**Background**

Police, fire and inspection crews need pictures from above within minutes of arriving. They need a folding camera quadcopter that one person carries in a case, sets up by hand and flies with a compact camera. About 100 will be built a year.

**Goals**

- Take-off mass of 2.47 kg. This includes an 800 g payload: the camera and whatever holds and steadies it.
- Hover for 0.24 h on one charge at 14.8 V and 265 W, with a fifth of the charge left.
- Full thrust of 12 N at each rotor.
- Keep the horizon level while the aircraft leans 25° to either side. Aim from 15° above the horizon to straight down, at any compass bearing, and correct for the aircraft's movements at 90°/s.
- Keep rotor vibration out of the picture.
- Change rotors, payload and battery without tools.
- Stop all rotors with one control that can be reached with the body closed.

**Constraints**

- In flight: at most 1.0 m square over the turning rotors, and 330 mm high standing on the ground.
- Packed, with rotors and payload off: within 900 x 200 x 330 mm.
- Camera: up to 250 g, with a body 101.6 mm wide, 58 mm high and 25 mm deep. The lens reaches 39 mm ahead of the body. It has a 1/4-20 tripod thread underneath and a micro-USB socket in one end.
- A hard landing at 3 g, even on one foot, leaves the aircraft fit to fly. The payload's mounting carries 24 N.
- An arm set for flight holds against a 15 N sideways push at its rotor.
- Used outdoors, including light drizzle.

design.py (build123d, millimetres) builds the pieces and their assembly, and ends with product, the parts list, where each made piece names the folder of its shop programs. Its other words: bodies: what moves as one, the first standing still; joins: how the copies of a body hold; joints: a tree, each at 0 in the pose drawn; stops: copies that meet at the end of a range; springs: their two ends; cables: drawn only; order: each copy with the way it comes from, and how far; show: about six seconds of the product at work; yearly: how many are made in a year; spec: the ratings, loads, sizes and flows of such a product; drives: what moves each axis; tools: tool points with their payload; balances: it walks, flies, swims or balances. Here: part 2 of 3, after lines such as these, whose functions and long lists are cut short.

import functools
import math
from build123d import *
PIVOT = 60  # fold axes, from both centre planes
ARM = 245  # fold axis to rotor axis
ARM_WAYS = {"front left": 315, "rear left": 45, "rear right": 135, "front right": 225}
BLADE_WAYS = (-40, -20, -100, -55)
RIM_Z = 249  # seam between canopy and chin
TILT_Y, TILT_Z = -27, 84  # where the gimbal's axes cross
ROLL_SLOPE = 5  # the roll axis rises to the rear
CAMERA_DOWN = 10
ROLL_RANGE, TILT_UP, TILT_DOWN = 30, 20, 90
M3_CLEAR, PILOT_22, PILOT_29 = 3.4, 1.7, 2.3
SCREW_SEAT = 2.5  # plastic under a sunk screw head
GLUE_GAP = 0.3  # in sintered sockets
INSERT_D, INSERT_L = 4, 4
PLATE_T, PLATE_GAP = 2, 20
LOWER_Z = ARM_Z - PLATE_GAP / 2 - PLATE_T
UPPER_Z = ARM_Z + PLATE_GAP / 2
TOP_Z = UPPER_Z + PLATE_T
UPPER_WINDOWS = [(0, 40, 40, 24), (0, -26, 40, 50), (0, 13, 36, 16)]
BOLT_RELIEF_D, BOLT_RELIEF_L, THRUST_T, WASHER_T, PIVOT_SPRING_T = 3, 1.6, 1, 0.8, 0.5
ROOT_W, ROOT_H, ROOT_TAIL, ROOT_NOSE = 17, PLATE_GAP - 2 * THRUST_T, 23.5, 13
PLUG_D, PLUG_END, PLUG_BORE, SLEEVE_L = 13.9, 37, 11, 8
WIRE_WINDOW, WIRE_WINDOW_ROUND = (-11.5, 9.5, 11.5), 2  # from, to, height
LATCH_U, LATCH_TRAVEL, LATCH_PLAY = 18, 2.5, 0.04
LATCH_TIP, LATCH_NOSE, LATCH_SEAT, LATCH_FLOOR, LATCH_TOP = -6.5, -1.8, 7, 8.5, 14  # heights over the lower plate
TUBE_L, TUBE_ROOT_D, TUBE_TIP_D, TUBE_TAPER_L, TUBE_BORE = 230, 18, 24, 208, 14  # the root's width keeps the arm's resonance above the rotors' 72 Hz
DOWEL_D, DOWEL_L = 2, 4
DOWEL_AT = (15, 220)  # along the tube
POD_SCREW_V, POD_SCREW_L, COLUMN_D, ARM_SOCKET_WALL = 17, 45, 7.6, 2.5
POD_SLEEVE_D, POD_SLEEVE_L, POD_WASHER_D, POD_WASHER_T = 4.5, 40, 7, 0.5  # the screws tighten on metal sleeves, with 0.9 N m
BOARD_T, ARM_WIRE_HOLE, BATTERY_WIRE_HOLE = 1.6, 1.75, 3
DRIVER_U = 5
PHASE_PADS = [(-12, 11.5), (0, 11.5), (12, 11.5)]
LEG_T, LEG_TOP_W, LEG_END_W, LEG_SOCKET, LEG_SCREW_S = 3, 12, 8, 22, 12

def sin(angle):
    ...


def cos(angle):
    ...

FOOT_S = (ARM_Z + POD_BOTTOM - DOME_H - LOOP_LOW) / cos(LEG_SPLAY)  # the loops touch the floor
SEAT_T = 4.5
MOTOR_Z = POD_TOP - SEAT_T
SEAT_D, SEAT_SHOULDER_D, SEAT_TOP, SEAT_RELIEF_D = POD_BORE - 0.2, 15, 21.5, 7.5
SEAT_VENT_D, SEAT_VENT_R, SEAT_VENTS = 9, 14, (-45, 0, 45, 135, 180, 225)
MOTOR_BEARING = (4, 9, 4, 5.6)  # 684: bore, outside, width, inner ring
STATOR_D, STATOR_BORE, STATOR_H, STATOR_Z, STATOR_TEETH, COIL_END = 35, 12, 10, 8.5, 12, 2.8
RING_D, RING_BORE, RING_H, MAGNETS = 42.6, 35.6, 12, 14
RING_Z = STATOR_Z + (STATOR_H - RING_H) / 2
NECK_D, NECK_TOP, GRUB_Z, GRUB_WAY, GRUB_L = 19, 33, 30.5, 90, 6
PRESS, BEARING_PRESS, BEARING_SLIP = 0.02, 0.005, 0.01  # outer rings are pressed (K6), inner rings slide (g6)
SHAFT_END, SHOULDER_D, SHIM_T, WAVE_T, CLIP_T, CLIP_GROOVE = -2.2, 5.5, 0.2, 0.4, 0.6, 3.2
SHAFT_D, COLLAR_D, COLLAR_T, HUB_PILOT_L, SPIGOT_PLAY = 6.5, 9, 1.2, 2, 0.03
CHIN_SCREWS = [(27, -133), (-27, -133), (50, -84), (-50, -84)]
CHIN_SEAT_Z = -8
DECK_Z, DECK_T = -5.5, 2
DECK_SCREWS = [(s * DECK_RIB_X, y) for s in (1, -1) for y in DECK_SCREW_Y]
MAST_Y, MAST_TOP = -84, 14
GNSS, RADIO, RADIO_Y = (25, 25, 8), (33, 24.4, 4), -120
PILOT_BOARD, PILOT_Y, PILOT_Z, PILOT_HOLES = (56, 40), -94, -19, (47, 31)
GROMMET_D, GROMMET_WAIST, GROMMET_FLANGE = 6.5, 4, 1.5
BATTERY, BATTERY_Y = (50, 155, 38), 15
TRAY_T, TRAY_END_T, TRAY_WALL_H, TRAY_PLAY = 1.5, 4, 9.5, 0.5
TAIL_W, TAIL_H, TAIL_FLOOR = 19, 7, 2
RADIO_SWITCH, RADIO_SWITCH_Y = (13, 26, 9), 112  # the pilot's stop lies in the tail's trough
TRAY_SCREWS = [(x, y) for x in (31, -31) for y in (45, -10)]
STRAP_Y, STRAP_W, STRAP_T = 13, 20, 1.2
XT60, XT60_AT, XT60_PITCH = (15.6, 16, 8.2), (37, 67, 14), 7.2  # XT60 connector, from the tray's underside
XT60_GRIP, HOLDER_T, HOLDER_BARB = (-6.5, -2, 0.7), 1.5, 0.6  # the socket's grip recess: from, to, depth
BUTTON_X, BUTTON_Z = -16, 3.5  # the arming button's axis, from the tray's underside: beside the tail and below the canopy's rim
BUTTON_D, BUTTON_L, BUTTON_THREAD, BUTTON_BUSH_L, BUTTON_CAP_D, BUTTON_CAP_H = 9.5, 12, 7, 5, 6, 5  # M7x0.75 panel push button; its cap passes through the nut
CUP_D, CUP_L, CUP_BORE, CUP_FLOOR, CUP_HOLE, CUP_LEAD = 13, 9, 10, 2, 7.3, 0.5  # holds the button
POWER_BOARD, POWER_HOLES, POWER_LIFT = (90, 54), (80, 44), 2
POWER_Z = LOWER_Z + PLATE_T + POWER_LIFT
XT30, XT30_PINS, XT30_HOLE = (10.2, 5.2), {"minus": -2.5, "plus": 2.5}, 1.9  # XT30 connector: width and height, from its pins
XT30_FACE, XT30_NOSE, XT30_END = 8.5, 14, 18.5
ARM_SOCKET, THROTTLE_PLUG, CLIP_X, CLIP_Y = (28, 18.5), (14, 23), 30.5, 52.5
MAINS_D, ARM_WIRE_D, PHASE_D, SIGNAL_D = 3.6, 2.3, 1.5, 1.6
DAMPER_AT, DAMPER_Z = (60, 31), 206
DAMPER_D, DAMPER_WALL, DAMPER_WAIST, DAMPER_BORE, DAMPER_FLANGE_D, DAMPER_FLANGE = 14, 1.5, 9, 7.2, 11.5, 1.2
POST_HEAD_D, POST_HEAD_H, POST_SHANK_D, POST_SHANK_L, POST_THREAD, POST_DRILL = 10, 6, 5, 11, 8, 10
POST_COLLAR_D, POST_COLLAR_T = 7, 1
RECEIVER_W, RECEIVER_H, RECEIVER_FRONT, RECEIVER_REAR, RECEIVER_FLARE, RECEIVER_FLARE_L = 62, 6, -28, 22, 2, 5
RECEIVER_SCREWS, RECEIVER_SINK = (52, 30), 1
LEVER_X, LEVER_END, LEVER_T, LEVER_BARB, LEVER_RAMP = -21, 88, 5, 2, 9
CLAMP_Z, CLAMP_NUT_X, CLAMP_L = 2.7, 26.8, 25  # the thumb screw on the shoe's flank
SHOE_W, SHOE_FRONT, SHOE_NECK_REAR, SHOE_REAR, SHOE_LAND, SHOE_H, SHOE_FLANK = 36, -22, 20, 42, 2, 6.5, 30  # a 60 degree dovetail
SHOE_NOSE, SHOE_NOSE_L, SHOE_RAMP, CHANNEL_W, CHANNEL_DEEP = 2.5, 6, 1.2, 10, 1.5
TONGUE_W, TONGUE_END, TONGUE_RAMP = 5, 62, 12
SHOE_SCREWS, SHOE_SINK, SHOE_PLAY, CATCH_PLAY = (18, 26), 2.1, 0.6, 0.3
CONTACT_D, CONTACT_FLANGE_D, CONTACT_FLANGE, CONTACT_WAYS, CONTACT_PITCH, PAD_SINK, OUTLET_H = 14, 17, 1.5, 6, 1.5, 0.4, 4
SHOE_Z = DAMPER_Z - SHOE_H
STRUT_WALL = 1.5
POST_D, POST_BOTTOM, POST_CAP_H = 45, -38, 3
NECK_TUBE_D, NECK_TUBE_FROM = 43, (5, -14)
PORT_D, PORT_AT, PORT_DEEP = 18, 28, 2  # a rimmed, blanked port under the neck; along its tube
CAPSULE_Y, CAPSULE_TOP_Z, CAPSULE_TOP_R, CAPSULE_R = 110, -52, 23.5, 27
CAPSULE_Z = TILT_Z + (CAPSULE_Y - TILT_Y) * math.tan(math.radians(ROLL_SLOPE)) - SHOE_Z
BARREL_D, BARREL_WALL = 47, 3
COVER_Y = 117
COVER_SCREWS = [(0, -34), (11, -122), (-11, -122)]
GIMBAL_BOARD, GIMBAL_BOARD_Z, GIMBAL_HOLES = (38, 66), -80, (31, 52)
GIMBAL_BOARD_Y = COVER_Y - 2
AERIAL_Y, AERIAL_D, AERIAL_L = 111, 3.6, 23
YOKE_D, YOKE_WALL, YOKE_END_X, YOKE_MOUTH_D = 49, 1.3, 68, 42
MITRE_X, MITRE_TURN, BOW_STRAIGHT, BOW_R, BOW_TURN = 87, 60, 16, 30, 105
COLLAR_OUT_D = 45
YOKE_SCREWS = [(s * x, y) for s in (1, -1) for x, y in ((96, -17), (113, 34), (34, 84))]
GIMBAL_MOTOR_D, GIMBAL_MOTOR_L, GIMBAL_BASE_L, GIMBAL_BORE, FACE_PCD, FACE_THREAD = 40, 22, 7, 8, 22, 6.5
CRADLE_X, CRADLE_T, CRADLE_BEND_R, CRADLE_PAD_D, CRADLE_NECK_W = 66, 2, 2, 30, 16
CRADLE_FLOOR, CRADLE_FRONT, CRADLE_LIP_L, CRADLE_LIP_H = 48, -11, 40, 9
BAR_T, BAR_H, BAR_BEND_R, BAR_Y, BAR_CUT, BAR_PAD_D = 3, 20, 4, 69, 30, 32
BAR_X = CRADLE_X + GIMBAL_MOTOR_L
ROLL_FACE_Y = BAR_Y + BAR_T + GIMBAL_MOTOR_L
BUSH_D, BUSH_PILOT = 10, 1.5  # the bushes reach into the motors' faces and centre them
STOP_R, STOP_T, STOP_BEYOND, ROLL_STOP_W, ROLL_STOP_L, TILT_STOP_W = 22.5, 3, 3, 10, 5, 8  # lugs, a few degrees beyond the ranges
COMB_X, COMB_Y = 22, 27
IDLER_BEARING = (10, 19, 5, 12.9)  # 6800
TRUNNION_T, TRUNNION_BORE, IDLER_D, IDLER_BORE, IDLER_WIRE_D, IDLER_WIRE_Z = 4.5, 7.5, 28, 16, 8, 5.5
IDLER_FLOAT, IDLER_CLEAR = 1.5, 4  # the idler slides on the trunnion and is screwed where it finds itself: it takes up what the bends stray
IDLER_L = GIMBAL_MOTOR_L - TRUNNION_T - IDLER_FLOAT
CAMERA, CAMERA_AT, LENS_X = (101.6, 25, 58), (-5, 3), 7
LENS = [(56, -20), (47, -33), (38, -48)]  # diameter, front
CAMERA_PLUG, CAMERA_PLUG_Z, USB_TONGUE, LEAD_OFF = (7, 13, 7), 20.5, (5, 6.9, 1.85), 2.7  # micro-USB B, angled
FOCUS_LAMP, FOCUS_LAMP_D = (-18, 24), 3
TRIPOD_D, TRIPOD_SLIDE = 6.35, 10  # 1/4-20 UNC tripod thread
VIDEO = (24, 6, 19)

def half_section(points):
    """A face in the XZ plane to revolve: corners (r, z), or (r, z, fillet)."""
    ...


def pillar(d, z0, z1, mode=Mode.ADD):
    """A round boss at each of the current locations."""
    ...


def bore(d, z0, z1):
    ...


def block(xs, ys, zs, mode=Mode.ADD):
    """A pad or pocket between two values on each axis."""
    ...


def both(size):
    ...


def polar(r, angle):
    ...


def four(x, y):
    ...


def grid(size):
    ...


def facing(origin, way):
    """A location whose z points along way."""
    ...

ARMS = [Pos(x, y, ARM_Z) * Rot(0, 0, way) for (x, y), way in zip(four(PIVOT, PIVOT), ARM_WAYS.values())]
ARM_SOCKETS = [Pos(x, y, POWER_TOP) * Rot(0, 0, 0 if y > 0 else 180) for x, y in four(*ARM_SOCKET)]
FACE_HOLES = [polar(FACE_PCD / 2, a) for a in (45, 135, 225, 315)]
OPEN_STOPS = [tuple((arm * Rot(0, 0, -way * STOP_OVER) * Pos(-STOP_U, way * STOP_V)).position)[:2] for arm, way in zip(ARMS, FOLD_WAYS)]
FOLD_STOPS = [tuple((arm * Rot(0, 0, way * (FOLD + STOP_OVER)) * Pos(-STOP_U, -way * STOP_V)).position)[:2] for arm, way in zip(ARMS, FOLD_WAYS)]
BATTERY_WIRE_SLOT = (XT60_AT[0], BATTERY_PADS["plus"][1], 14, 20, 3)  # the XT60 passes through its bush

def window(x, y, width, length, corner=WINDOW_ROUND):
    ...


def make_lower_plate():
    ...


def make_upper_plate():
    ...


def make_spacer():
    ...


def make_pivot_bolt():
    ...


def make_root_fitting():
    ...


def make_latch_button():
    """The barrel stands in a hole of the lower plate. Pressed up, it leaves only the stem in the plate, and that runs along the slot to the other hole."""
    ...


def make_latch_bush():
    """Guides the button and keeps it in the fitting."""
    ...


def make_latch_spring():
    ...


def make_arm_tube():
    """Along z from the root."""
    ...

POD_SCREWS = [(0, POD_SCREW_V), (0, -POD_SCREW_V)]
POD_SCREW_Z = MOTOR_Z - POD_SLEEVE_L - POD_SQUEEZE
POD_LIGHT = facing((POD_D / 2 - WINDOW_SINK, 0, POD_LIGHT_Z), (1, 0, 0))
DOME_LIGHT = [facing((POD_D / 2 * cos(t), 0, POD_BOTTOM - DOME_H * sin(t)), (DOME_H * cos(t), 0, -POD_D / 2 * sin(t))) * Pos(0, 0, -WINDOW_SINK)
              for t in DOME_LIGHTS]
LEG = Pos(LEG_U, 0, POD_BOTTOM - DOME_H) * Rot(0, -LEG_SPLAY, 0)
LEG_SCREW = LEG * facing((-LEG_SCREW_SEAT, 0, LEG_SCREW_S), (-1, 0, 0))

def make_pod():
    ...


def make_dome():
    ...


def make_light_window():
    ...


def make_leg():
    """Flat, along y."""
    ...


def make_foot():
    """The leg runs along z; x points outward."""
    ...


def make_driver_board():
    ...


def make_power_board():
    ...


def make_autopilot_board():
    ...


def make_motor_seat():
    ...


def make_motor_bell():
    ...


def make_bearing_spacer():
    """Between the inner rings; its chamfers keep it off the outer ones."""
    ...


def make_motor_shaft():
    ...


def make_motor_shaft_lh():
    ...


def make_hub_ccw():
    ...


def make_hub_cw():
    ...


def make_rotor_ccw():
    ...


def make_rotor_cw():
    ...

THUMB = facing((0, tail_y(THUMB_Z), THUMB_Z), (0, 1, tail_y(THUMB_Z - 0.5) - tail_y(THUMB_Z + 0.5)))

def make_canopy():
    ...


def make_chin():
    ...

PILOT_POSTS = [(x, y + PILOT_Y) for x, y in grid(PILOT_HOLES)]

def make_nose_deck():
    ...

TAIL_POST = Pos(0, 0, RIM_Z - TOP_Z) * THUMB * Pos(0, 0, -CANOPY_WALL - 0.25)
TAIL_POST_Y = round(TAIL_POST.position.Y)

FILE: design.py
BUTTON = facing((BUTTON_X, TAIL_POST_Y, BUTTON_Z), (0, 1, 0))  # the cup's rear face


def make_battery_tray():
    width, length = BATTERY[0] + 2 * TRAY_PLAY, BATTERY[1] + 2 * TRAY_PLAY
    (x, y, z), rear = XT60_AT, BATTERY_Y + length / 2
    with BuildPart() as tray:
        with BuildSketch():
            with Locations((0, BATTERY_Y)):
                RectangleRounded(width + 2 * TRAY_T, length + 2 * TRAY_END_T, 2)  # thick end walls stop the pack in a hard landing
        extrude(amount=TRAY_WALL_H)
        with Locations((0, BATTERY_Y)):
            block(both(width), both(length), (TRAY_T, TRAY_WALL_H), Mode.SUBTRACT)
        for opening in [*UPPER_WINDOWS[:2], (0, 74, 40, 28)]:  # the floor stays whole where the strap notches the walls
            extrude(window(*opening), TRAY_T, mode=Mode.SUBTRACT)
        for s in (1, -1):
            block((s * (width / 2 - 1), s * width), (STRAP_Y - STRAP_W / 2 - 1, STRAP_Y + STRAP_W / 2 + 1), (0, TRAY_WALL_H), Mode.SUBTRACT)
        for at_x, at_y in TRAY_SCREWS:
            block((at_x, math.copysign(width / 2 + 0.5, at_x)), (at_y - 1.5, at_y + 1.5), (0, TRAY_WALL_H))
        with Locations(*TRAY_SCREWS):
            pillar(6.4, 0, TRAY_WALL_H)
            bore(PILOT_29, 0, TRAY_WALL_H)
        # holder of the battery socket: it slides in from the side, ribs in its grip recesses take the plug's force, and a barb keeps it in
        outer, high = XT60[0] / 2 + 0.1, XT60[2] / 2 + 0.1
        block((width / 2 + 0.5, x + outer + 2), (y - XT60[1] / 2, y), (0, z + high + HOLDER_T))
        block((width / 2 + 0.5, TRAY_SCREWS[0][0] + 3), (TRAY_SCREWS[0][1] + 2, y), (0, TRAY_WALL_H))
        with Locations((x, y, z)):
            block((-outer, XT60[0]), both(XT60[1]), both(2 * high), Mode.SUBTRACT)
            for s in (1, -1):
                block((-outer, outer - 4), (XT60_GRIP[0] + 0.1, XT60_GRIP[1] - 0.1), (s * high, s * (high - XT60_GRIP[2])))
        with BuildSketch(Plane.XZ.offset(-y)):
            with Locations((x + outer, z + high)):
                Polygon((0, 0), (0, -HOLDER_BARB - 0.1), (2, 0), align=None)
        extrude(amount=XT60[1] / 2)
        # tail, with the post for the canopy's thumb screw
        block(both(TAIL_W), (rear, TAIL_POST_Y - 3), (0, TAIL_H))
        block(both(14), (rear + TRAY_END_T, TAIL_POST_Y - 9), (TAIL_FLOOR, TAIL_H), Mode.SUBTRACT)
        block(both(8), (TAIL_POST_Y - 9, TAIL_POST_Y - 3), (0, TAIL_POST.position.Z - 1))
        with Locations(TAIL_POST):
            pillar(8.4, -9.5, 0)
            bore(INSERT_D, -5.5, 0)
            bore(M3_CLEAR, -12, 0)
        # cup of the arming button: it faces aft, and the cap stands out behind the closed canopy
        block((BUTTON_X, -TAIL_W / 2), (TAIL_POST_Y - CUP_L, TAIL_POST_Y - 3), (0, TAIL_H))
        with Locations(BUTTON):
            pillar(CUP_D, -CUP_L, 0)
            bore(CUP_BORE, -CUP_L, -CUP_FLOOR)
            bore(CUP_HOLE, -CUP_FLOOR, 0)
        chamfer(tray.edges().sort_by_distance((BUTTON * Pos(0, 0, -CUP_L)).position)[0], CUP_LEAD)
    return tray.part


# ================================================================ payload mount
def make_damper_post():
    """From the lower plate down. The collar holds the damper's crown; the head hangs clear below it, and catches the payload if it tears."""
    with BuildPart() as post:
        pillar(POST_SHANK_D, -POST_SHANK_L, 0)
        pillar(POST_COLLAR_D, -DAMPER_WALL - POST_COLLAR_T, -DAMPER_WALL)
        pillar(POST_HEAD_D, -POST_SHANK_L - POST_HEAD_H, -POST_SHANK_L)
        chamfer(post.faces().sort_by(Axis.Z)[0].edges(), 0.8)
        chamfer(post.faces().sort_by(Axis.Z)[-1].edges(), 0.3)
        bore(3, -POST_THREAD, 0)
        bore(2.5, -POST_DRILL, 0)
    return post.part


def flank_x(z):
    """Half the dovetail's width, z below the damper plate."""
    return SHOE_W / 2 - (z - SHOE_LAND) * sin(SHOE_FLANK) / cos(SHOE_FLANK)


def dovetail(y, deep, port, starboard):
    """The dovetail's section at y, down from z = deep, wider by port and starboard."""
    with BuildSketch(Plane.XZ.offset(-y)) as sketch:
        Polygon((-flank_x(deep) - starboard, 0), (flank_x(deep) + port, 0), (flank_x(0) + port, deep), (-flank_x(0) - starboard, deep), align=None)
    return sketch.sketch


def make_receiver():
    """A dovetail slot, flared to the rear. A thumb screw wedges the shoe against the starboard flank and the damper plate; the lever's barb is its safety catch."""
    outer, tip, barb = LEVER_X - LEVER_T, LEVER_X + LEVER_BARB, TONGUE_END + CATCH_PLAY
    mouth = RECEIVER_REAR - RECEIVER_FLARE_L
    with BuildPart() as receiver:
        with BuildSketch():
            with Locations((0, (RECEIVER_FRONT + RECEIVER_REAR) / 2)):
                RectangleRounded(RECEIVER_W, RECEIVER_REAR - RECEIVER_FRONT, 5)
        extrude(amount=RECEIVER_H)
        extrude(dovetail(mouth, RECEIVER_H, SHOE_PLAY, 0), mouth - SHOE_FRONT, dir=(0, -1, 0), mode=Mode.SUBTRACT)
        loft([dovetail(mouth, RECEIVER_H, SHOE_PLAY, 0), dovetail(RECEIVER_REAR, RECEIVER_H, SHOE_PLAY + RECEIVER_FLARE, RECEIVER_FLARE)], mode=Mode.SUBTRACT)
        with BuildSketch():
            Polygon((outer, RECEIVER_REAR), (LEVER_X, RECEIVER_REAR), (LEVER_X, barb), (tip, barb), (tip, barb + 1), (LEVER_X, barb + LEVER_RAMP),
                    (LEVER_X, LEVER_END - 5), (outer + 2, LEVER_END), (outer, LEVER_END - 2), align=None)
        extrude(amount=RECEIVER_H - 0.4, dir=(0, 0, 1))
        block((POST_D / 2 + 0.7, RECEIVER_W / 2), both(10), (-2, 0))  # floor under the clamp's nut
        block((CLAMP_NUT_X - 2.6, CLAMP_NUT_X), both(5.7), (CLAMP_Z - 3.3, RECEIVER_H), Mode.SUBTRACT)
        with Locations(facing((0, 0, CLAMP_Z), (1, 0, 0))):
            bore(M3_CLEAR, 0, RECEIVER_W)
        with Locations(*grid(RECEIVER_SCREWS)):
            Hole(M3_CLEAR / 2)
            bore(6.2, 0, RECEIVER_SINK)
    return receiver.part


def shoe_outline():
    """The nose is tapered. Only the tongue's end swells out to the barb, so the shoe is well in its slot before it meets the lever."""
    x, catch = SHOE_W / 2, LEVER_X + CATCH_PLAY
    with BuildSketch() as sketch:
        Polygon((x - SHOE_NOSE, SHOE_FRONT), (x, SHOE_FRONT + SHOE_NOSE_L), (x, SHOE_REAR), (catch + TONGUE_W, TONGUE_END), (catch, TONGUE_END), (catch, TONGUE_END - 1),
                (-x, TONGUE_END - TONGUE_RAMP), (-x, SHOE_FRONT + SHOE_NOSE_L), (SHOE_NOSE - x, SHOE_FRONT), align=None)
        fillet(sketch.vertices().sort_by_distance((-x, TONGUE_END - TONGUE_RAMP, 0))[0], 20)
    return sketch.sketch


def make_shoe():
    with BuildPart() as shoe:
        extrude(shoe_outline(), SHOE_H, dir=(0, 0, 1))
        extrude(dovetail(SHOE_FRONT, SHOE_H, 0, 0), SHOE_NECK_REAR - SHOE_FRONT, dir=(0, 1, 0), mode=Mode.INTERSECT)
        extrude(Pos(0, 0, SHOE_H) * shoe_outline(), SHOE_LAND, dir=(0, 0, -1))
        split(bisect_by=Plane((0, SHOE_FRONT, SHOE_H - SHOE_RAMP), z_dir=(0, -sin(30), cos(30))), keep=Keep.BOTTOM)  # leads the nose under the damper plate
        block(both(CHANNEL_W), (SHOE_FRONT, 0), (SHOE_H - CHANNEL_DEEP, SHOE_H), Mode.SUBTRACT)  # the spring contacts pass here and touch no metal
        Hole((CONTACT_D + 0.1) / 2)
        with Locations(*[(x, y, SHOE_H) for x, y in grid(SHOE_SCREWS)]):
            CounterBoreHole(M3_CLEAR / 2, 3, SHOE_SINK)
    return shoe.part


# ================================================================ gimbal
GIMBAL = Pos(0, TILT_Y, TILT_Z) * Rot(ROLL_SLOPE, 0, 0)
ROLL_BASE = GIMBAL * Pos(0, ROLL_FACE_Y, 0) * Rot(90, 0, 0)  # z points forward, through the motor
BARREL = Pos(0, 0, -SHOE_Z) * ROLL_BASE
LEAD_HOLE_D, LEAD_R = 6, 15


def half_angle(width):
    """What half a width takes up on the stops' inner radius."""
    return math.degrees(math.asin(width / YOKE_MOUTH_D))


def capsule(wall):
    with BuildPart() as body:
        with BuildSketch(Plane.XZ):
            lean = math.degrees(math.asin((CAPSULE_R - CAPSULE_TOP_R) / (CAPSULE_TOP_Z - CAPSULE_Z)))
            with BuildLine():
                low = CenterArc((0, CAPSULE_Z), CAPSULE_R - wall, -90, 90 + lean)
                high = CenterArc((0, CAPSULE_TOP_Z), CAPSULE_TOP_R - wall, lean, 90 - lean)
                Line(low @ 1, high @ 0)
                Line(high @ 1, low @ 0)
            make_face()
        revolve(axis=Axis.Z)
    return body.part.rotate(Axis.Z, 100).translate((0, CAPSULE_Y, 0))


NECK_START, NECK_RUN = Vector(0, *NECK_TUBE_FROM), Vector(0, CAPSULE_Y, CAPSULE_TOP_Z) - Vector(0, *NECK_TUBE_FROM)
PORT = facing(NECK_START + NECK_RUN.normalized() * PORT_AT, NECK_RUN.cross(Vector(1, 0, 0))) * Pos(0, 0, NECK_TUBE_D / 2 + 0.3)


def strut_body(wall):
    with BuildPart() as body:
        pillar(POST_D - 2 * wall, POST_BOTTOM + wall, 20)
        fillet(body.faces().sort_by(Axis.Z)[0].edges(), 2.5 - wall)
        if not wall:  # seam of the post's cap
            seam = POST_BOTTOM + POST_CAP_H
            revolve(half_section([(POST_D / 2 - 0.4, seam), (POST_D, seam), (POST_D, seam + 0.6), (POST_D / 2 - 0.4, seam + 0.6)]), Axis.Z, mode=Mode.SUBTRACT)
        with Locations(facing(NECK_START, NECK_RUN)):
            pillar(NECK_TUBE_D - 2 * wall, -2, NECK_RUN.length - 3)
        add(capsule(wall))
        with Locations(BARREL):
            pillar(BARREL_D - 2 * wall, -36, -BARREL_WALL if wall else 0)
        split(bisect_by=Plane.XY.offset(-wall), keep=Keep.BOTTOM)
    return body.part


def make_strut():
    with BuildPart() as room:
        add(strut_body(STRUT_WALL))
        with Locations(*grid(SHOE_SCREWS)):
            bore(8, -9, 0)
        with Locations(*[facing((x, COVER_Y, z), (0, 1, 0)) for x, z in COVER_SCREWS]):
            bore(6.4, -9, 1)
        with Locations((0, AERIAL_Y, CAPSULE_Z - CAPSULE_R)):
            bore(8, 0, 5)
    with BuildPart() as strut:
        add(strut_body(0))
        add(room.part, mode=Mode.SUBTRACT)
        with Locations(PORT):
            pillar(PORT_D, -PORT_DEEP - STRUT_WALL, 0)
            bore(PORT_D - 2 * STRUT_WALL, -PORT_DEEP, 0)
        split(bisect_by=Plane.XZ.offset(-COVER_Y))
        bore(CONTACT_FLANGE_D + 1, -3, 0)
        with Locations(*grid(SHOE_SCREWS)):
            bore(INSERT_D, -7, 0)
        with Locations(*[facing((x, COVER_Y, z), (0, 1, 0)) for x, z in COVER_SCREWS]):
            bore(PILOT_22, -8, 0)
        with Locations((0, AERIAL_Y, CAPSULE_Z - CAPSULE_R)):
            bore(AERIAL_D + GLUE_GAP, -1, 6)
        with Locations(BARREL):
            bore(GIMBAL_BORE + 2, -BARREL_WALL, 0)
            with Locations(*FACE_HOLES):
                bore(M3_CLEAR, -BARREL_WALL, 0)
            with Locations((LEAD_R, 0)):
                bore(LEAD_HOLE_D, -BARREL_WALL, 0)
        with BuildSketch(Plane(BARREL)):
            Polygon((0, 0), *[polar(BARREL_D, -90 + s * half_angle(ROLL_STOP_W)) for s in (-1, 1)], align=None)
            Circle(BARREL_D / 2 - 0.2, mode=Mode.INTERSECT)
            Circle(YOKE_MOUTH_D / 2, mode=Mode.SUBTRACT)
        extrude(amount=ROLL_STOP_L)  # roll stop
    return strut.part


GIMBAL_POSTS = [(x, GIMBAL_BOARD_Z + z) for x, z in grid(GIMBAL_HOLES)]


def make_strut_cover():
    with BuildPart() as room:
        add(capsule(STRUT_WALL))
        with Locations(*[facing((x, COVER_Y, z), (0, 1, 0)) for x, z in COVER_SCREWS]):
            bore(7.4, -1, 25)
        with Locations(*[facing((x, COVER_Y, z), (0, 1, 0)) for x, z in GIMBAL_POSTS]):
            bore(5, -1, 25)
    with BuildPart() as cover:
        add(capsule(0))
        add(room.part, mode=Mode.SUBTRACT)
        split(bisect_by=Plane.XZ.offset(-COVER_Y), keep=Keep.BOTTOM)
        with Locations(*[facing((x, GIMBAL_BOARD_Y, z), (0, 1, 0)) for x, z in GIMBAL_POSTS]):
            pillar(5, 0, COVER_Y - GIMBAL_BOARD_Y)
            bore(PILOT_22, 0, 6.5)
        with Locations(*[facing((x, COVER_Y, z), (0, 1, 0)) for x, z in COVER_SCREWS]):
            bore(2.5, 0, SCREW_SEAT)
            bore(4.8, SCREW_SEAT, 25)
    return cover.part


def half_disc(radius):
    with BuildSketch() as sketch:
        Circle(radius)
        split(bisect_by=Plane.XZ, keep=Keep.BOTTOM)
    return sketch.sketch


@functools.cache
def yoke_body(wall):
    """The upper half of the horseshoe, smaller by wall."""
    radius, corner, way = YOKE_D / 2 - wall, Vector(MITRE_X, 0), Vector(*polar(1, MITRE_TURN))
    mitre = Plane(corner, z_dir=(*polar(1, MITRE_TURN / 2), 0))
    rest = 180 - MITRE_TURN - BOW_TURN
    section = Plane(corner + way * BOW_STRAIGHT, x_dir=(-way.Y, way.X, 0), z_dir=way) * half_disc(radius)
    with BuildPart() as bow:
        extrude(section, YOKE_D, dir=-way)
        split(bisect_by=mitre)
        with BuildLine():
            bend = JernArc(corner + way * BOW_STRAIGHT, way, BOW_R, BOW_TURN)
            JernArc(bend @ 1, bend % 1, (bend @ 1).X / sin(rest), rest)
        sweep(section)
    with BuildPart() as body:
        extrude(Plane.YZ.offset(YOKE_END_X + wall) * half_disc(radius), 45)
        chamfer(body.faces().sort_by(Axis.X)[0].edges().filter_by(GeomType.CIRCLE), 2.2 - wall / 2)
        split(bisect_by=mitre, keep=Keep.BOTTOM)
        add(bow.part)
        mirror(about=Plane.YZ)
    return body.part


def yoke_shell(side):
    """side 1: the upper shell, -1: the lower one. Combs grip the bar's edges."""
    neck = half_angle(CRADLE_NECK_W) + half_angle(TILT_STOP_W) + STOP_BEYOND
    notch = ROLL_RANGE + half_angle(ROLL_STOP_W) + STOP_BEYOND
    with BuildPart() as inside:
        with Locations(*YOKE_SCREWS):
            pillar(5.5 if side > 0 else 7.4, 0, YOKE_D)
        for s in (1, -1):
            block((s * COMB_X - 1.5, s * COMB_X + 1.5), (BAR_Y - 2, BAR_Y + BAR_T + 2), (BAR_H / 2 - 4, YOKE_D))
            block((s * (BAR_X - 2), s * (BAR_X + BAR_T + 2)), (COMB_Y - 1.5, COMB_Y + 1.5), (BAR_H / 2 - 4, YOKE_D))
        add(yoke_body(YOKE_WALL / 2), mode=Mode.INTERSECT)
    with BuildPart() as shell:
        add(yoke_body(0))
        extrude(Plane.XZ.offset(0.8 - ROLL_FACE_Y) * half_disc(COLLAR_OUT_D / 2), GIMBAL_MOTOR_L - 2)
        add(yoke_body(YOKE_WALL), mode=Mode.SUBTRACT)
        add(inside.part)
        block(both(2 * COMB_X + 4), (BAR_Y - 0.05, BAR_Y + BAR_T + 0.05), (0, BAR_H / 2), Mode.SUBTRACT)
        for s in (1, -1):
            block((s * (BAR_X - 0.05), s * (BAR_X + BAR_T + 0.05)), (COMB_Y - 2, COMB_Y + 2), (0, BAR_H / 2), Mode.SUBTRACT)
            with Locations(facing((s * YOKE_END_X, 0, 0), (s, 0, 0))):
                bore(YOKE_MOUTH_D - 0.5, -1, 3)
        with Locations(facing((0, ROLL_FACE_Y, 0), (0, -1, 0))):
            bore(YOKE_MOUTH_D - 0.5, 0, GIMBAL_MOTOR_L - 2.5)
        with Locations(*YOKE_SCREWS):
            if side > 0:
                bore(PILOT_22, 0, 8)
            else:
                bore(2.5, 0, SCREW_SEAT)
                bore(4.8, SCREW_SEAT, YOKE_D)
        if side < 0:
            with BuildSketch(Plane.XZ.offset(-ROLL_FACE_Y)):
                Polygon((0, 0), polar(YOKE_D, 90 - notch), polar(YOKE_D, 90 + notch), align=None)
            extrude(amount=ROLL_STOP_L + 0.6, dir=(0, -1, 0), mode=Mode.SUBTRACT)  # notch for the roll stop
        stop = 180 - (TILT_DOWN - ROLL_SLOPE + neck) if side > 0 else TILT_UP + ROLL_SLOPE + neck
        with Locations(Rot(-side * stop, 0, 0) * Pos(YOKE_END_X, 0, STOP_R)):
            block((-3.5, 3), both(TILT_STOP_W), both(STOP_T))  # tilt stop
        if side < 0:
            mirror(about=Plane.XY, mode=Mode.REPLACE)
    return shell.part


def make_upper_shell():
    return yoke_shell(1)


def make_lower_shell():
    return yoke_shell(-1)


def bent_strip(corners, thickness, radius):
    """The edge view of a bent strip, from the corners of its inner face, which turns left."""
    with BuildSketch() as sketch:
        with BuildLine():
            FilletPolyline(corners, radius=radius)
            offset(amount=thickness, side=Side.RIGHT)
        make_face()
    return sketch.sketch


BAR_DIAGONAL = [Pos(s * (BAR_X - BAR_CUT / 2), BAR_Y - BAR_CUT / 2) * Rot(0, 0, -s * 45) for s in (1, -1)]  # y points outward
BAR_PADS = [(facing((0, BAR_Y, 0), (0, 1, 0)), M3_CLEAR), (facing((BAR_X, 0, 0), (1, 0, 0)), M3_CLEAR), (facing((-BAR_X, 0, 0), (-1, 0, 0)), IDLER_CLEAR)]


def make_yoke_bar():
    half = [(BAR_X, 0), (BAR_X, BAR_Y - BAR_CUT), (BAR_X - BAR_CUT, BAR_Y)]
    with BuildPart() as bar:
        extrude(bent_strip(half + [(-x, y) for x, y in half[::-1]], BAR_T, BAR_BEND_R), BAR_H / 2, both=True)
        for pad, clear in BAR_PADS:
            with Locations(pad):
                pillar(BAR_PAD_D, 0, BAR_T)
                bore(BUSH_D, 0, BAR_T)
                with Locations(*FACE_HOLES):
                    bore(clear, 0, BAR_T)
        with Locations(BAR_DIAGONAL[0] * Rot(-90, 0, 0)):
            bore(BUSH_D, 0, BAR_T)
    return bar.part


FLOOR_Z = -CAMERA[2] / 2
LIP_Y = CAMERA_AT[1] + CAMERA[1] / 2
TRIPOD_AT = (CAMERA_AT[0], CAMERA_AT[1] - 1)
FLOOR_HALF = [(CRADLE_FLOOR - 6, CRADLE_FRONT), (CRADLE_FLOOR, -CRADLE_NECK_W / 2), (CRADLE_FLOOR, CRADLE_NECK_W / 2), (CRADLE_FLOOR - 6, LIP_Y - CRADLE_BEND_R)]
CRADLE_FLOOR_OUTLINE = FLOOR_HALF + [(-x, y) for x, y in FLOOR_HALF[::-1]]
CHEEKS = [facing((s * (CRADLE_X - CRADLE_T), 0, 0), (s, 0, 0)) for s in (1, -1)]


def make_camera_tray():
    inner, rear = CRADLE_X - CRADLE_T, LIP_Y - CRADLE_BEND_R
    with BuildPart() as tray:
        extrude(Plane.XZ * bent_strip([(-inner, 0), (-inner, FLOOR_Z), (inner, FLOOR_Z), (inner, 0)], CRADLE_T, CRADLE_BEND_R), CRADLE_NECK_W / 2, both=True)
        with BuildSketch(Plane.XY.offset(FLOOR_Z)):
            Polygon(CRADLE_FLOOR_OUTLINE, align=None)
        extrude(amount=-CRADLE_T)
        lip = bent_strip([(rear - 1, FLOOR_Z), (LIP_Y, FLOOR_Z), (LIP_Y, FLOOR_Z + CRADLE_LIP_H)], CRADLE_T, CRADLE_BEND_R)
        extrude(Plane.YZ * lip, CRADLE_LIP_L / 2, both=True)
        with Locations(*CHEEKS):
            pillar(CRADLE_PAD_D, 0, CRADLE_T)
            bore(BUSH_D, 0, CRADLE_T)
            with Locations(*FACE_HOLES):
                bore(M3_CLEAR, 0, CRADLE_T)
        with BuildSketch(Plane.XY.offset(FLOOR_Z)):
            with Locations(TRIPOD_AT):
                SlotCenterToCenter(2 * TRIPOD_SLIDE, TRIPOD_D + 0.25)
        extrude(amount=-CRADLE_T, mode=Mode.SUBTRACT)
    return tray.part


JOURNAL_END = TRUNNION_T + IDLER_FLOAT + IDLER_BEARING[2]
JOURNAL_R, TRUNNION_SPIGOT_R = (IDLER_BEARING[0] - BEARING_SLIP) / 2, (BUSH_D - SPIGOT_PLAY) / 2
TRUNNION_PROFILE = [(JOURNAL_R - 0.5, JOURNAL_END), (JOURNAL_R, JOURNAL_END - 0.5), (JOURNAL_R, TRUNNION_T),
                    (IDLER_D / 2 + 1, TRUNNION_T), (IDLER_D / 2 + 1, 2.5), (GIMBAL_MOTOR_D / 2, 2.5), (GIMBAL_MOTOR_D / 2, 0)]
TRUNNION_SPIGOT = [(TRUNNION_SPIGOT_R - 0.4, -CRADLE_T), (TRUNNION_SPIGOT_R, 0.4 - CRADLE_T), (TRUNNION_SPIGOT_R, 0)]


def make_trunnion():
    with BuildPart() as trunnion:
        revolve(half_section([(0, JOURNAL_END), *TRUNNION_PROFILE, *TRUNNION_SPIGOT[::-1], (0, -CRADLE_T)]), Axis.Z)
        Hole(TRUNNION_BORE / 2)
        with Locations(*FACE_HOLES):
            Hole(3 / 2)
    return trunnion.part


IDLER_THREAD, IDLER_DRILL = 7, 9

def make_idler_housing():
    outside, width = IDLER_BEARING[1] - BEARING_PRESS, IDLER_BEARING[2]
    with BuildPart() as housing:
        revolve(half_section([(IDLER_BORE / 2, 0), (IDLER_D / 2, 0), (IDLER_D / 2, IDLER_L - 0.5), (IDLER_D / 2 - 0.5, IDLER_L), (outside / 2 + 0.3, IDLER_L),
                              (outside / 2, IDLER_L - 0.3), (outside / 2, IDLER_L - width), (IDLER_BORE / 2, IDLER_L - width)]), Axis.Z)
        with Locations(*FACE_HOLES):
            bore(3, 0, IDLER_THREAD)
            bore(2.5, 0, IDLER_DRILL)
        with Locations(facing((0, 0, IDLER_WIRE_Z), (1, 0, 0))):
            bore(IDLER_WIRE_D, 0, IDLER_D)
    return housing.part


# ================================================================ bought parts
def make_screw(d, length, head_d, head_h, crown, key):
    """A socket screw; crown rounds its head."""
    with BuildPart() as screw:
        revolve(half_section([(0, -length), (d / 2 - 0.35, -length), (d / 2, 0.35 - length), (d / 2, 0), (head_d / 2, 0), (head_d / 2, head_h, crown), (0, head_h)]), Axis.Z)
        with BuildSketch(Plane.XY.offset(head_h)):
            RegularPolygon(key / 2, 6, major_radius=False)
        extrude(amount=-0.6 * head_h, mode=Mode.SUBTRACT)
    return screw.part


def make_button_screw(length):
    return make_screw(3, length, 5.7, 1.65, 1.4, 2)


def make_tapping_screw(d, length, head_d, head_h):
    with BuildPart() as screw:
        revolve(half_section([(0, -length), (0.1 * d, -length), (d / 2, 0.8 * d - length), (d / 2, 0), (head_d / 2, 0), (head_d / 2, head_h, head_h / 2), (0, head_h)]), Axis.Z)
        with PolarLocations(0, 2, angular_range=180):
            block(both(d), both(d / 4), (head_h / 2, head_h), Mode.SUBTRACT)
    return screw.part


def make_ring(inside, outside, z0, z1):
    """Washers, shims, spacers, inserts and the rings of bearings."""
    with BuildPart() as ring:
        pillar(outside, z0, z1)
        Hole(inside / 2)
    return ring.part


def make_pin(d, z0, z1):
    with BuildPart() as pin:
        pillar(d, z0, z1)
        chamfer(pin.edges().filter_by(GeomType.CIRCLE), 0.2)
    return pin.part


def make_nut(d, flats, hex_h, height):
    with BuildPart() as nut:
        with BuildSketch():
            RegularPolygon(flats / 2, 6, major_radius=False)
        extrude(amount=hex_h)
        if height > hex_h:
            pillar(flats - 0.4, hex_h, height)
        Hole(d / 2)
    return nut.part


def make_clip():
    with BuildPart() as clip:
        pillar(7, 0, CLIP_T)
        Hole(CLIP_GROOVE / 2)
        block((0, 4), both(2.7), (0, CLIP_T), Mode.SUBTRACT)
    return clip.part


def make_stator():
    with BuildPart() as stator:
        pillar(STATOR_BORE + 5, 0, STATOR_H)
        with BuildSketch():
            Circle(STATOR_D / 2)
            Circle(STATOR_D / 2 - 1.3, mode=Mode.SUBTRACT)
            with PolarLocations(STATOR_D / 2, STATOR_TEETH, 180 / STATOR_TEETH):
                Rectangle(4, 1.8, mode=Mode.SUBTRACT)
        extrude(amount=STATOR_H)
        with PolarLocations(0, STATOR_TEETH):
            block((8, 16.6), both(2.4), (0, STATOR_H))
            block((9, 15.8), both(4.4), (-COIL_END, STATOR_H + COIL_END))  # a coil on each tooth
        Hole(STATOR_BORE / 2)
    return stator.part


def make_magnet_ring():
    with BuildPart() as ring:
        pillar(RING_D, 0, RING_H)
        Hole(RING_BORE / 2)
        with PolarLocations(0, MAGNETS):
            block((RING_BORE / 2 - 1, RING_BORE / 2 + 2.2), both(1.6), (0, RING_H), Mode.SUBTRACT)
    return ring.part


def make_gimbal_stator():
    """Base with the angle sensor, and the wound core on it."""
    with BuildPart() as stator:
        pillar(GIMBAL_MOTOR_D, 0, GIMBAL_BASE_L)
        pillar(GIMBAL_MOTOR_D - 6, GIMBAL_BASE_L, GIMBAL_MOTOR_L - FACE_THREAD - 1)
        Hole(GIMBAL_BORE / 2)
        bore(BUSH_D + 0.03, 0, BUSH_PILOT + 0.2)
        bore(GIMBAL_BORE + 3.06, 3, GIMBAL_MOTOR_L)
        with Locations(*FACE_HOLES):
            bore(3, 0, FACE_THREAD)
    return stator.part


def make_gimbal_rotor():
    with BuildPart() as cup:
        pillar(GIMBAL_MOTOR_D, GIMBAL_BASE_L + 0.5, GIMBAL_MOTOR_L)
        bore(GIMBAL_MOTOR_D - 5.4, GIMBAL_BASE_L, GIMBAL_MOTOR_L - FACE_THREAD - 0.5)
        pillar(GIMBAL_BORE + 3, 3.03, GIMBAL_MOTOR_L)
        Hole(GIMBAL_BORE / 2)
        bore(BUSH_D + 0.03, GIMBAL_MOTOR_L - BUSH_PILOT - 0.2, GIMBAL_MOTOR_L)
        with Locations(*FACE_HOLES):
            bore(3, GIMBAL_MOTOR_L - FACE_THREAD, GIMBAL_MOTOR_L)
    return cup.part


def make_grommet(hole, waist, outside, below, panel, above):
    with BuildPart() as grommet:
        revolve(half_section([(hole / 2, -below), (outside / 2, -below, below / 2), (outside / 2, 0), (waist / 2, 0), (waist / 2, panel), (outside / 2, panel),
                              (outside / 2, panel + above, min(above / 2, 2)), (hole / 2, panel + above)]), Axis.Z)
    return grommet.part


def make_damper():
    """A hollow ball, from the damper plate's underside; it hangs from the post by its crown."""
    height = LOWER_Z - DAMPER_Z - PLATE_T
    with BuildPart() as damper:
        with BuildSketch(Plane.XZ):
            with Locations((0, PLATE_T + height / 2)):
                SlotOverall(DAMPER_D, height)
                SlotOverall(DAMPER_D - 2 * DAMPER_WALL, height - 2 * DAMPER_WALL, mode=Mode.SUBTRACT)
            split(bisect_by=Plane.YZ.offset(POST_SHANK_D / 2))
        revolve(axis=Axis.Z)
        pillar(DAMPER_WAIST, 0, PLATE_T + 0.5)
        pillar(DAMPER_FLANGE_D, -DAMPER_FLANGE, 0)
        bore(DAMPER_BORE, -DAMPER_FLANGE, PLATE_T + height / 2)
    return damper.part


def make_bush(inside, outside, length):
    with BuildPart() as bush:
        pillar(outside, -length, 0)
        pillar(outside + 2, 0, 1)
        Hole(inside / 2)
    return bush.part


def make_oval_bush():
    x, y, width, length, corner = BATTERY_WIRE_SLOT
    with BuildPart() as bush:
        extrude(window(*BATTERY_WIRE_SLOT), -PLATE_T)
        extrude(window(x, y, width + 2, length + 2, corner + 1), 1)
        extrude(window(x, y, width - 2, length - 2, corner - 1), PLATE_T, both=True, mode=Mode.SUBTRACT)
    return bush.part


def make_cable_clip():
    with BuildPart() as clip:
        block(both(8), both(5), (0, 1))
        block(both(4.4), both(3), (1, PLATE_GAP / 2 + 5))
        block(both(ARM_WIRE_D), both(3), (PLATE_GAP / 2 - 3, PLATE_GAP / 2 + 3.6), Mode.SUBTRACT)
    return clip.part


def make_module(size, edge=0.8):
    """A cased unit that stands on z = 0."""
    with BuildPart() as module:
        Box(*size, align=(Align.CENTER, Align.CENTER, Align.MIN))
        fillet(module.edges(), edge)
    return module.part


def make_strap():
    low, high = -PLATE_T, TRAY_T + BATTERY[2]
    with BuildPart() as strap:
        with BuildSketch(Plane.XZ):
            with Locations((0, (low + high) / 2)):
                RectangleRounded(BATTERY[0] + 2 * STRAP_T, high - low + 2 * STRAP_T, STRAP_T + 0.5)
                RectangleRounded(BATTERY[0], high - low, 0.5, mode=Mode.SUBTRACT)
        extrude(amount=STRAP_W / 2, both=True)
    return strap.part


def make_xt60_socket():
    with BuildPart() as socket:
        Box(*XT60)
        block(both(XT60[0] - 2), (0, XT60[1] / 2), both(XT60[2] - 2), Mode.SUBTRACT)
        for s in (1, -1):
            block(both(XT60[0]), XT60_GRIP[:2], (s * XT60[2] / 2, s * (XT60[2] / 2 - XT60_GRIP[2])), Mode.SUBTRACT)
    return socket.part


def make_xt60_plug():
    with BuildPart() as plug:
        block(both(XT60[0] - 2), (0, XT60[1] / 2), both(XT60[2] - 2))
        block(both(XT60[0]), (XT60[1] / 2, XT60[1]), both(XT60[2]))
    return plug.part


def make_xt30_socket():
    with BuildPart() as socket:
        block(both(XT30[0]), (-1, XT30_FACE), (0, XT30[1]))
        block(both(XT30[0] - 1.6), (XT30_FACE, XT30_NOSE), (0.8, XT30[1] - 0.8))
    return socket.part


def make_xt30_plug():
    with BuildPart() as plug:
        block(both(XT30[0]), (XT30_FACE, XT30_END), (0, XT30[1]))
        block(both(XT30[0] - 1.6 - 2 * PRESS), (XT30_FACE, XT30_NOSE), (0.8 + PRESS, XT30[1] - 0.8 - PRESS), Mode.SUBTRACT)
    return plug.part


def make_arming_button():
    """From its shoulder: the switch lies behind the panel, the threaded bush and the cap point along z."""
    with BuildPart() as button:
        pillar(BUTTON_D, -BUTTON_L, 0)
        pillar(BUTTON_THREAD, 0, BUTTON_BUSH_L)
        pillar(BUTTON_CAP_D, BUTTON_BUSH_L, BUTTON_BUSH_L + BUTTON_CAP_H)
        fillet(button.faces().sort_by(Axis.Z)[-1].edges(), 1)
    return button.part


def make_contact_block():
    """From the damper plate's underside. Its face is sunk; only the sloping leaves stand out, drawn as the pads press them."""
    with BuildPart() as contacts:
        pillar(CONTACT_D, 0.2, PLATE_T)
        pillar(CONTACT_FLANGE_D, PLATE_T, PLATE_T + CONTACT_FLANGE)
        block(both(CHANNEL_W), both(CHANNEL_W), (PLATE_T, PLATE_T + OUTLET_H))  # grips the leads
        for k in range(CONTACT_WAYS):
            with BuildSketch(Plane.YZ.offset((k - (CONTACT_WAYS - 1) / 2) * CONTACT_PITCH)):
                Polygon((-3, 0.2), (-0.5, -PAD_SINK), (0.5, -PAD_SINK), (5, 0.2), align=None)
            extrude(amount=0.4, both=True)
    return contacts.part


def make_pad_block():
    with BuildPart() as pads:
        pillar(CONTACT_FLANGE_D, -CONTACT_FLANGE, 0)
        pillar(CONTACT_D, 0, SHOE_H - PAD_SINK)
        chamfer(pads.faces().sort_by(Axis.Z)[-1].edges(), 1)
    return pads.part


def make_thumb_screw(d, length, head_d, head_h, ball=False):
    with BuildPart() as screw:
        pillar(head_d, 0, head_h)
        chamfer(screw.edges().filter_by(GeomType.CIRCLE), 0.5)
        with PolarLocations(head_d / 2 + 0.2, 16):
            bore(1.2, 0, head_h)
        pillar(d, -length, 0)
        if ball:
            fillet(screw.faces().sort_by(Axis.Z)[0].edges(), d / 2)
    return screw.part


def make_aerial():
    with BuildPart() as aerial:
        revolve(half_section([(0, -AERIAL_L), (AERIAL_D / 2, -AERIAL_L, 1.2), (AERIAL_D / 2, 5), (3, 5), (3, 7), (0, 7)]), Axis.Z)
    return aerial.part


LENS_AXIS = facing((LENS_X, 0, 0), (0, -1, 0))
TRIPOD = Pos(*TRIPOD_AT, FLOOR_Z)
CAMERA_END = CAMERA_AT[0] - CAMERA[0] / 2
CAMERA_SOCKET = Pos(CAMERA_END, CAMERA_AT[1], CAMERA_PLUG_Z)


def make_camera():
    with BuildPart() as camera:
        with Locations(CAMERA_AT):
            Box(*CAMERA)
        fillet(camera.edges().filter_by(Axis.Z), 6)
        fillet(camera.faces().filter_by(Plane.XY).edges(), 2.2)
        with Locations(LENS_AXIS):
            for d, front in LENS:
                pillar(d - 2, 0, -front)
                pillar(d, 9, -front - 1)
            bore(LENS[-1][0] - 10, -LENS[-1][1] - 3, -LENS[-1][1])
            bore(LENS[-1][0] - 6, -LENS[-1][1] - 0.8, -LENS[-1][1])  # front ring
        with Locations(facing((FOCUS_LAMP[0], LIP_Y - CAMERA[1], FOCUS_LAMP[1]), (0, -1, 0))):
            bore(FOCUS_LAMP_D, -0.6, 0)
        with Locations((CAMERA_END, CAMERA_AT[1], 0)):
            block((0, 0.4), both(10), (-22, 12), Mode.SUBTRACT)  # door of the other sockets
        with Locations((CAMERA_AT[0] - 39, CAMERA_AT[1] + 1)):
            pillar(15, 0, -FLOOR_Z + 1)  # mode dial
        with Locations((CAMERA_AT[0] - 23, CAMERA_AT[1] - 3)):
            pillar(10, 0, -FLOOR_Z + 1.5)  # shutter and zoom
        block((-26, 40), (LIP_Y - 0.4, LIP_Y), (-19, 25), Mode.SUBTRACT)  # screen
        with Locations(TRIPOD):
            bore(TRIPOD_D, 0, 6)
        with Locations(CAMERA_SOCKET):
            block((0, USB_TONGUE[0]), both(USB_TONGUE[1]), both(USB_TONGUE[2]), Mode.SUBTRACT)
    return camera.part


def make_camera_plug():
    with BuildPart() as plug:
        block((-CAMERA_PLUG[0], 0), both(CAMERA_PLUG[1]), both(CAMERA_PLUG[2]))
        fillet(plug.edges(), 1)
        block((0, USB_TONGUE[0]), both(USB_TONGUE[1] + PRESS), both(USB_TONGUE[2] + PRESS))
    return plug.part


def make_camera_glass():
    with BuildPart() as glass:
        revolve(half_section([(0, 0), (LENS[-1][0] / 2 - 5, 0), (LENS[-1][0] / 2 - 5, 0.6), (6, 2.4, 30), (0, 2.4)]), Axis.Z)
    return glass.part


# ================================================================ places
PODS = [arm * Pos(ARM, 0) for arm in ARMS]
MOTORS = [pod * Pos(0, 0, MOTOR_Z) for pod in PODS]
BELLS = [motor * Rot(0, 0, blade - way) for motor, blade, way in zip(MOTORS, BLADE_WAYS, ARM_WAYS.values())]
DRIVER = Location(Plane.YZ.offset(DRIVER_U))
WORLD, DOWN = Location(), Rot(180, 0, 0)
BODY = Pos(0, 0, RIM_Z)
TRAY = Pos(0, 0, TOP_Z)
XT60_PLACE = TRAY * Pos(XT60_AT)
BUTTON_PLACE = TRAY * BUTTON * Pos(0, 0, -CUP_FLOOR)
STRUT = Pos(0, 0, SHOE_Z)
RECEIVER = Pos(0, 0, DAMPER_Z - RECEIVER_H)
CLAMP = RECEIVER * Location(Plane((0, 0, CLAMP_Z), x_dir=(0, 0, 1), z_dir=(1, 0, 0)))
CLAMP_TIP = flank_x(RECEIVER_H - CLAMP_Z) + 3 / 2 * (1 / cos(SHOE_FLANK) - 1)  # its ball end touches the flank
CRADLE = GIMBAL * Rot(CAMERA_DOWN - ROLL_SLOPE, 0, 0)
TILT_BASE = facing((BAR_X, 0, 0), (-1, 0, 0))
TRUNNION = facing((-CRADLE_X, 0, 0), (-1, 0, 0))
IDLER = Location(Plane.YZ.offset(-BAR_X))
CONTROLLER = STRUT * Pos(0, GIMBAL_BOARD_Y, GIMBAL_BOARD_Z) * Rot(90, 0, 0)
VIDEO_PLACE = BAR_DIAGONAL[1] * Pos(0, -VIDEO[1] / 2, -VIDEO[2] / 2)
AERIAL = STRUT * Pos(0, AERIAL_Y, CAPSULE_Z - CAPSULE_R)
ARM_BODIES = [f"{name} arm" for name in ARM_WAYS]

if __name__ == "__main__":
    screw6, screw8, screw12 = (make_button_screw(length) for length in (6, 8, 12))
    pod_screw, grub = make_screw(3, POD_SCREW_L, 5.5, 3, 0.3, 2.5), make_pin(2.5, -GRUB_L, 0)
    tapping_short, tapping_small = (make_tapping_screw(2.2, length, 4.2, 1.8) for length in (6.5, 9.5))
    tapping_large = make_tapping_screw(2.9, 9.5, 5.5, 2.4)
    nut3, nut4, insert = make_nut(3, 5.5, 2.4, 4), make_nut(4, 7, 3.2, 5), make_ring(3, INSERT_D, -INSERT_L, 0)
    washer, thrust, pivot_spring = make_ring(4.3, 9, 0, WASHER_T), make_ring(5.3, 10, 0, THRUST_T), make_ring(4.3, 9, 0, PIVOT_SPRING_T)
    shim, bearing_spring = (make_ring(4.1, SHOULDER_D, 0, thick) for thick in (SHIM_T, WAVE_T))
    pod_sleeve, pod_washer = make_ring(3.2, POD_SLEEVE_D, 0, POD_SLEEVE_L), make_ring(3.2, POD_WASHER_D, 0, POD_WASHER_T)
    board_spacer, dowel, clip = make_ring(3.2, 6, 0, POWER_LIFT), make_pin(DOWEL_D, 0, DOWEL_L), make_clip()
    motor_inner, idler_inner = (make_ring(b[0], b[3], 0, b[2]) for b in (MOTOR_BEARING, IDLER_BEARING))
    motor_outer, idler_outer = (make_ring(b[3] + 0.1, b[1], 0, b[2]) for b in (MOTOR_BEARING, IDLER_BEARING))
    grommet = make_grommet(2.3, GROMMET_WAIST, GROMMET_D, GROMMET_FLANGE, BOARD_T, GROMMET_FLANGE)
    spacer, bolt, fitting, button, spring = make_spacer(), make_pivot_bolt(), make_root_fitting(), make_latch_button(), make_latch_spring()
    latch_bush, race_spacer, damper = make_latch_bush(), make_bearing_spacer(), make_damper()
    tube, pod, dome, lens, leg, foot, driver = make_arm_tube(), make_pod(), make_dome(), make_light_window(), make_leg(), make_foot(), make_driver_board()
    seat, stator, ring, bell, shaft, shaft_lh = make_motor_seat(), make_stator(), make_magnet_ring(), make_motor_bell(), make_motor_shaft(), make_motor_shaft_lh()
    hub_cw, hub_ccw, rotor_cw, rotor_ccw = make_hub_cw(), make_hub_ccw(), make_rotor_cw(), make_rotor_ccw()
    post, gimbal_stator, gimbal_rotor = make_damper_post(), make_gimbal_stator(), make_gimbal_rotor()
    cable_clip, bush = make_cable_clip(), make_bush(GIMBAL_BORE, BUSH_D, BAR_T + BUSH_PILOT)
    arm_socket, arm_plug, sleeve = make_xt30_socket(), make_xt30_plug(), make_ring(PLUG_BORE - 2, PLUG_BORE, 0, SLEEVE_L)
    vent_sleeve = make_ring(SEAT_VENT_D - 1, SEAT_VENT_D, 0, SEAT_T)
    lights, bearing_z = [POD_LIGHT, *DOME_LIGHT], (0, SEAT_TOP - MOTOR_BEARING[2])
    dowels = [Pos(ROOT_NOSE + DOWEL_AT[0], 0, -TUBE_ROOT_D / 2 - 0.25), Pos(ROOT_NOSE + DOWEL_AT[1], 0, -TUBE_TIP_D / 2 - 3)]
    bar_pads = [facing((0, BAR_Y, 0), (0, -1, 0)), facing((BAR_X + BAR_T, 0, 0), (1, 0, 0)), facing((-BAR_X - BAR_T, 0, 0), (-1, 0, 0))]
    tray_pads = [facing((s * (CRADLE_X - CRADLE_T), 0, 0), (-s, 0, 0)) for s in (1, -1)]

    assembly = Compound(children=[
        Pos(0, 0, LOWER_Z) * make_lower_plate(),  # Lower plate-1
        Pos(0, 0, UPPER_Z) * make_upper_plate(),  # Upper plate-1
        TRAY * make_oval_bush(),  # Plate bush-1
        *[Pos(*p, LOWER_Z + PLATE_T) * spacer for p in OPEN_STOPS + FOLD_STOPS],  # Spacer
        *[Pos(*p, z) * turn * screw8 for z, turn in ((LOWER_Z, DOWN), (TOP_Z, Location())) for p in OPEN_STOPS + FOLD_STOPS],  # Frame screw
        *[Pos(*p, LOWER_Z) * DOWN * bolt for p in four(PIVOT, PIVOT)],  # Pivot bolt
        *[Pos(*p, z) * thrust for z in (LOWER_Z + PLATE_T, UPPER_Z - THRUST_T) for p in four(PIVOT, PIVOT)],  # Thrust washer
        *[Pos(*p, TOP_Z) * washer for p in four(PIVOT, PIVOT)],  # Pivot washer
        *[Pos(*p, TOP_Z + WASHER_T) * pivot_spring for p in four(PIVOT, PIVOT)],  # Pivot spring
        *[Pos(*p, TOP_Z + WASHER_T + PIVOT_SPRING_T) * nut4 for p in four(PIVOT, PIVOT)],  # Pivot nut
        Pos(0, 0, POWER_Z) * make_power_board(),  # Power board-1
        *[place * arm_socket for place in ARM_SOCKETS],  # Arm socket
        *[place * arm_plug for place in ARM_SOCKETS],  # Arm plug
        *[Pos(*p, POWER_Z - POWER_LIFT) * board_spacer for p in grid(POWER_HOLES)],  # Board spacer
        *[Pos(*p, LOWER_Z) * DOWN * screw12 for p in grid(POWER_HOLES)],  # Board screw
        *[Pos(*p, POWER_Z + BOARD_T) * nut3 for p in grid(POWER_HOLES)],  # Board nut
        *[Pos(*p, LOWER_Z + PLATE_T) * cable_clip for p in four(CLIP_X, CLIP_Y)],  # Cable clip
        TRAY * make_battery_tray(),  # Battery tray-1
        BODY * make_nose_deck(),  # Nose deck-1
        *[Pos(*p, UPPER_Z) * DOWN * tapping_large for p in TRAY_SCREWS + DECK_SCREWS],  # Deck screw
        TRAY * Pos(0, BATTERY_Y, TRAY_T) * make_module(BATTERY, 1.5),  # Battery-1
        TRAY * Pos(0, STRAP_Y) * make_strap(),  # Battery strap-1
        XT60_PLACE * make_xt60_socket(),  # Battery socket-1
        XT60_PLACE * make_xt60_plug(),  # Battery plug-1
        BUTTON_PLACE * make_arming_button(),  # Arming button-1
        TRAY * BUTTON * make_nut(BUTTON_THREAD, 10, 2, 2),  # Button nut-1
        TRAY * Pos(0, RADIO_SWITCH_Y, TAIL_FLOOR) * make_module(RADIO_SWITCH),  # Radio switch-1
        BODY * Pos(0, PILOT_Y, PILOT_Z) * make_autopilot_board(),  # Autopilot board-1
        *[BODY * Pos(*p, PILOT_Z) * grommet for p in PILOT_POSTS],  # Board grommet
        *[BODY * Pos(*p, PILOT_Z - GROMMET_FLANGE) * DOWN * tapping_small for p in PILOT_POSTS],  # Autopilot screw
        BODY * Pos(0, MAST_Y, MAST_TOP) * make_module(GNSS),  # Satellite receiver-1
        BODY * Pos(0, RADIO_Y, DECK_Z + DECK_T) * make_module(RADIO),  # Radio module-1
        BODY * make_chin(),  # Chin-1
        *[BODY * Pos(*p, CHIN_SEAT_Z) * DOWN * tapping_small for p in CHIN_SCREWS],  # Chin screw
        BODY * make_canopy(),  # Canopy-1
        TRAY * TAIL_POST * insert,  # Canopy insert-1
        BODY * THUMB * Pos(0, 0, 0.05) * make_thumb_screw(3, 8, 9, 2.5),  # Canopy screw-1
        *[a * fitting for a in ARMS],  # Root fitting
        *[a * Location(Plane.YZ.offset(WIRE_WINDOW[1] - 1)) * sleeve for a in ARMS],  # Root sleeve
        *[a * Pos(-LATCH_U, 0, -PLATE_GAP / 2) * button for a in ARMS],  # Latch button
        *[a * Pos(-LATCH_U, 0, -PLATE_GAP / 2) * latch_bush for a in ARMS],  # Latch bush
        *[a * Pos(-LATCH_U, 0, LATCH_FLOOR - PLATE_GAP / 2) * spring for a in ARMS],  # Latch spring
        *[a * Pos(ROOT_NOSE, 0) * Rot(0, 90, 0) * tube for a in ARMS],  # Arm tube
        *[a * p * dowel for a in ARMS for p in dowels],  # Tube pin
        *[p * pod for p in PODS],  # Pod
        *[p * dome for p in PODS],  # Dome
        *[p * Pos(*at, POD_SCREW_Z) * pod_sleeve for p in PODS for at in POD_SCREWS],  # Pod sleeve
        *[p * Pos(*at, POD_SCREW_Z - POD_WASHER_T) * pod_washer for p in PODS for at in POD_SCREWS],  # Pod washer
        *[p * Pos(*at, POD_SCREW_Z - POD_WASHER_T) * DOWN * pod_screw for p in PODS for at in POD_SCREWS],  # Pod screw
        *[PODS[0] * at * lens for at in lights],  # Red window
        *[p * at * lens for p in PODS[1:3] for at in lights],  # White window
        *[PODS[3] * at * lens for at in lights],  # Green window
        *[p * DRIVER * driver for p in PODS],  # Driver board
        *[p * LEG * Location(Plane.YZ.offset(-LEG_T / 2)) * leg for p in PODS],  # Leg
        *[p * LEG_SCREW * screw6 for p in PODS],  # Leg screw
        *[p * LEG * Pos(0, 0, -FOOT_S) * foot for p in PODS],  # Foot
        *[m * seat for m in MOTORS],  # Motor seat
        *[m * Pos(polar(SEAT_VENT_R, a)) * vent_sleeve for m in MOTORS for a in SEAT_VENTS[:len(PHASE_PADS)]],  # Lead sleeve
        *[m * Pos(0, 0, STATOR_Z) * stator for m in MOTORS],  # Stator
        *[m * Pos(0, 0, z) * motor_outer for m in MOTORS for z in bearing_z],  # Motor bearing outer
        *[b * Pos(0, 0, z) * motor_inner for b in BELLS for z in bearing_z],  # Motor bearing inner
        *[b * Pos(0, 0, MOTOR_BEARING[2]) * race_spacer for b in BELLS],  # Bearing spacer
        *[b * bell for b in BELLS],  # Motor bell
        *[b * Pos(0, 0, RING_Z) * ring for b in BELLS],  # Magnet ring
        *[b * shaft_lh for b in BELLS[0::2]],  # Motor shaft LH
        *[b * shaft for b in BELLS[1::2]],  # Motor shaft
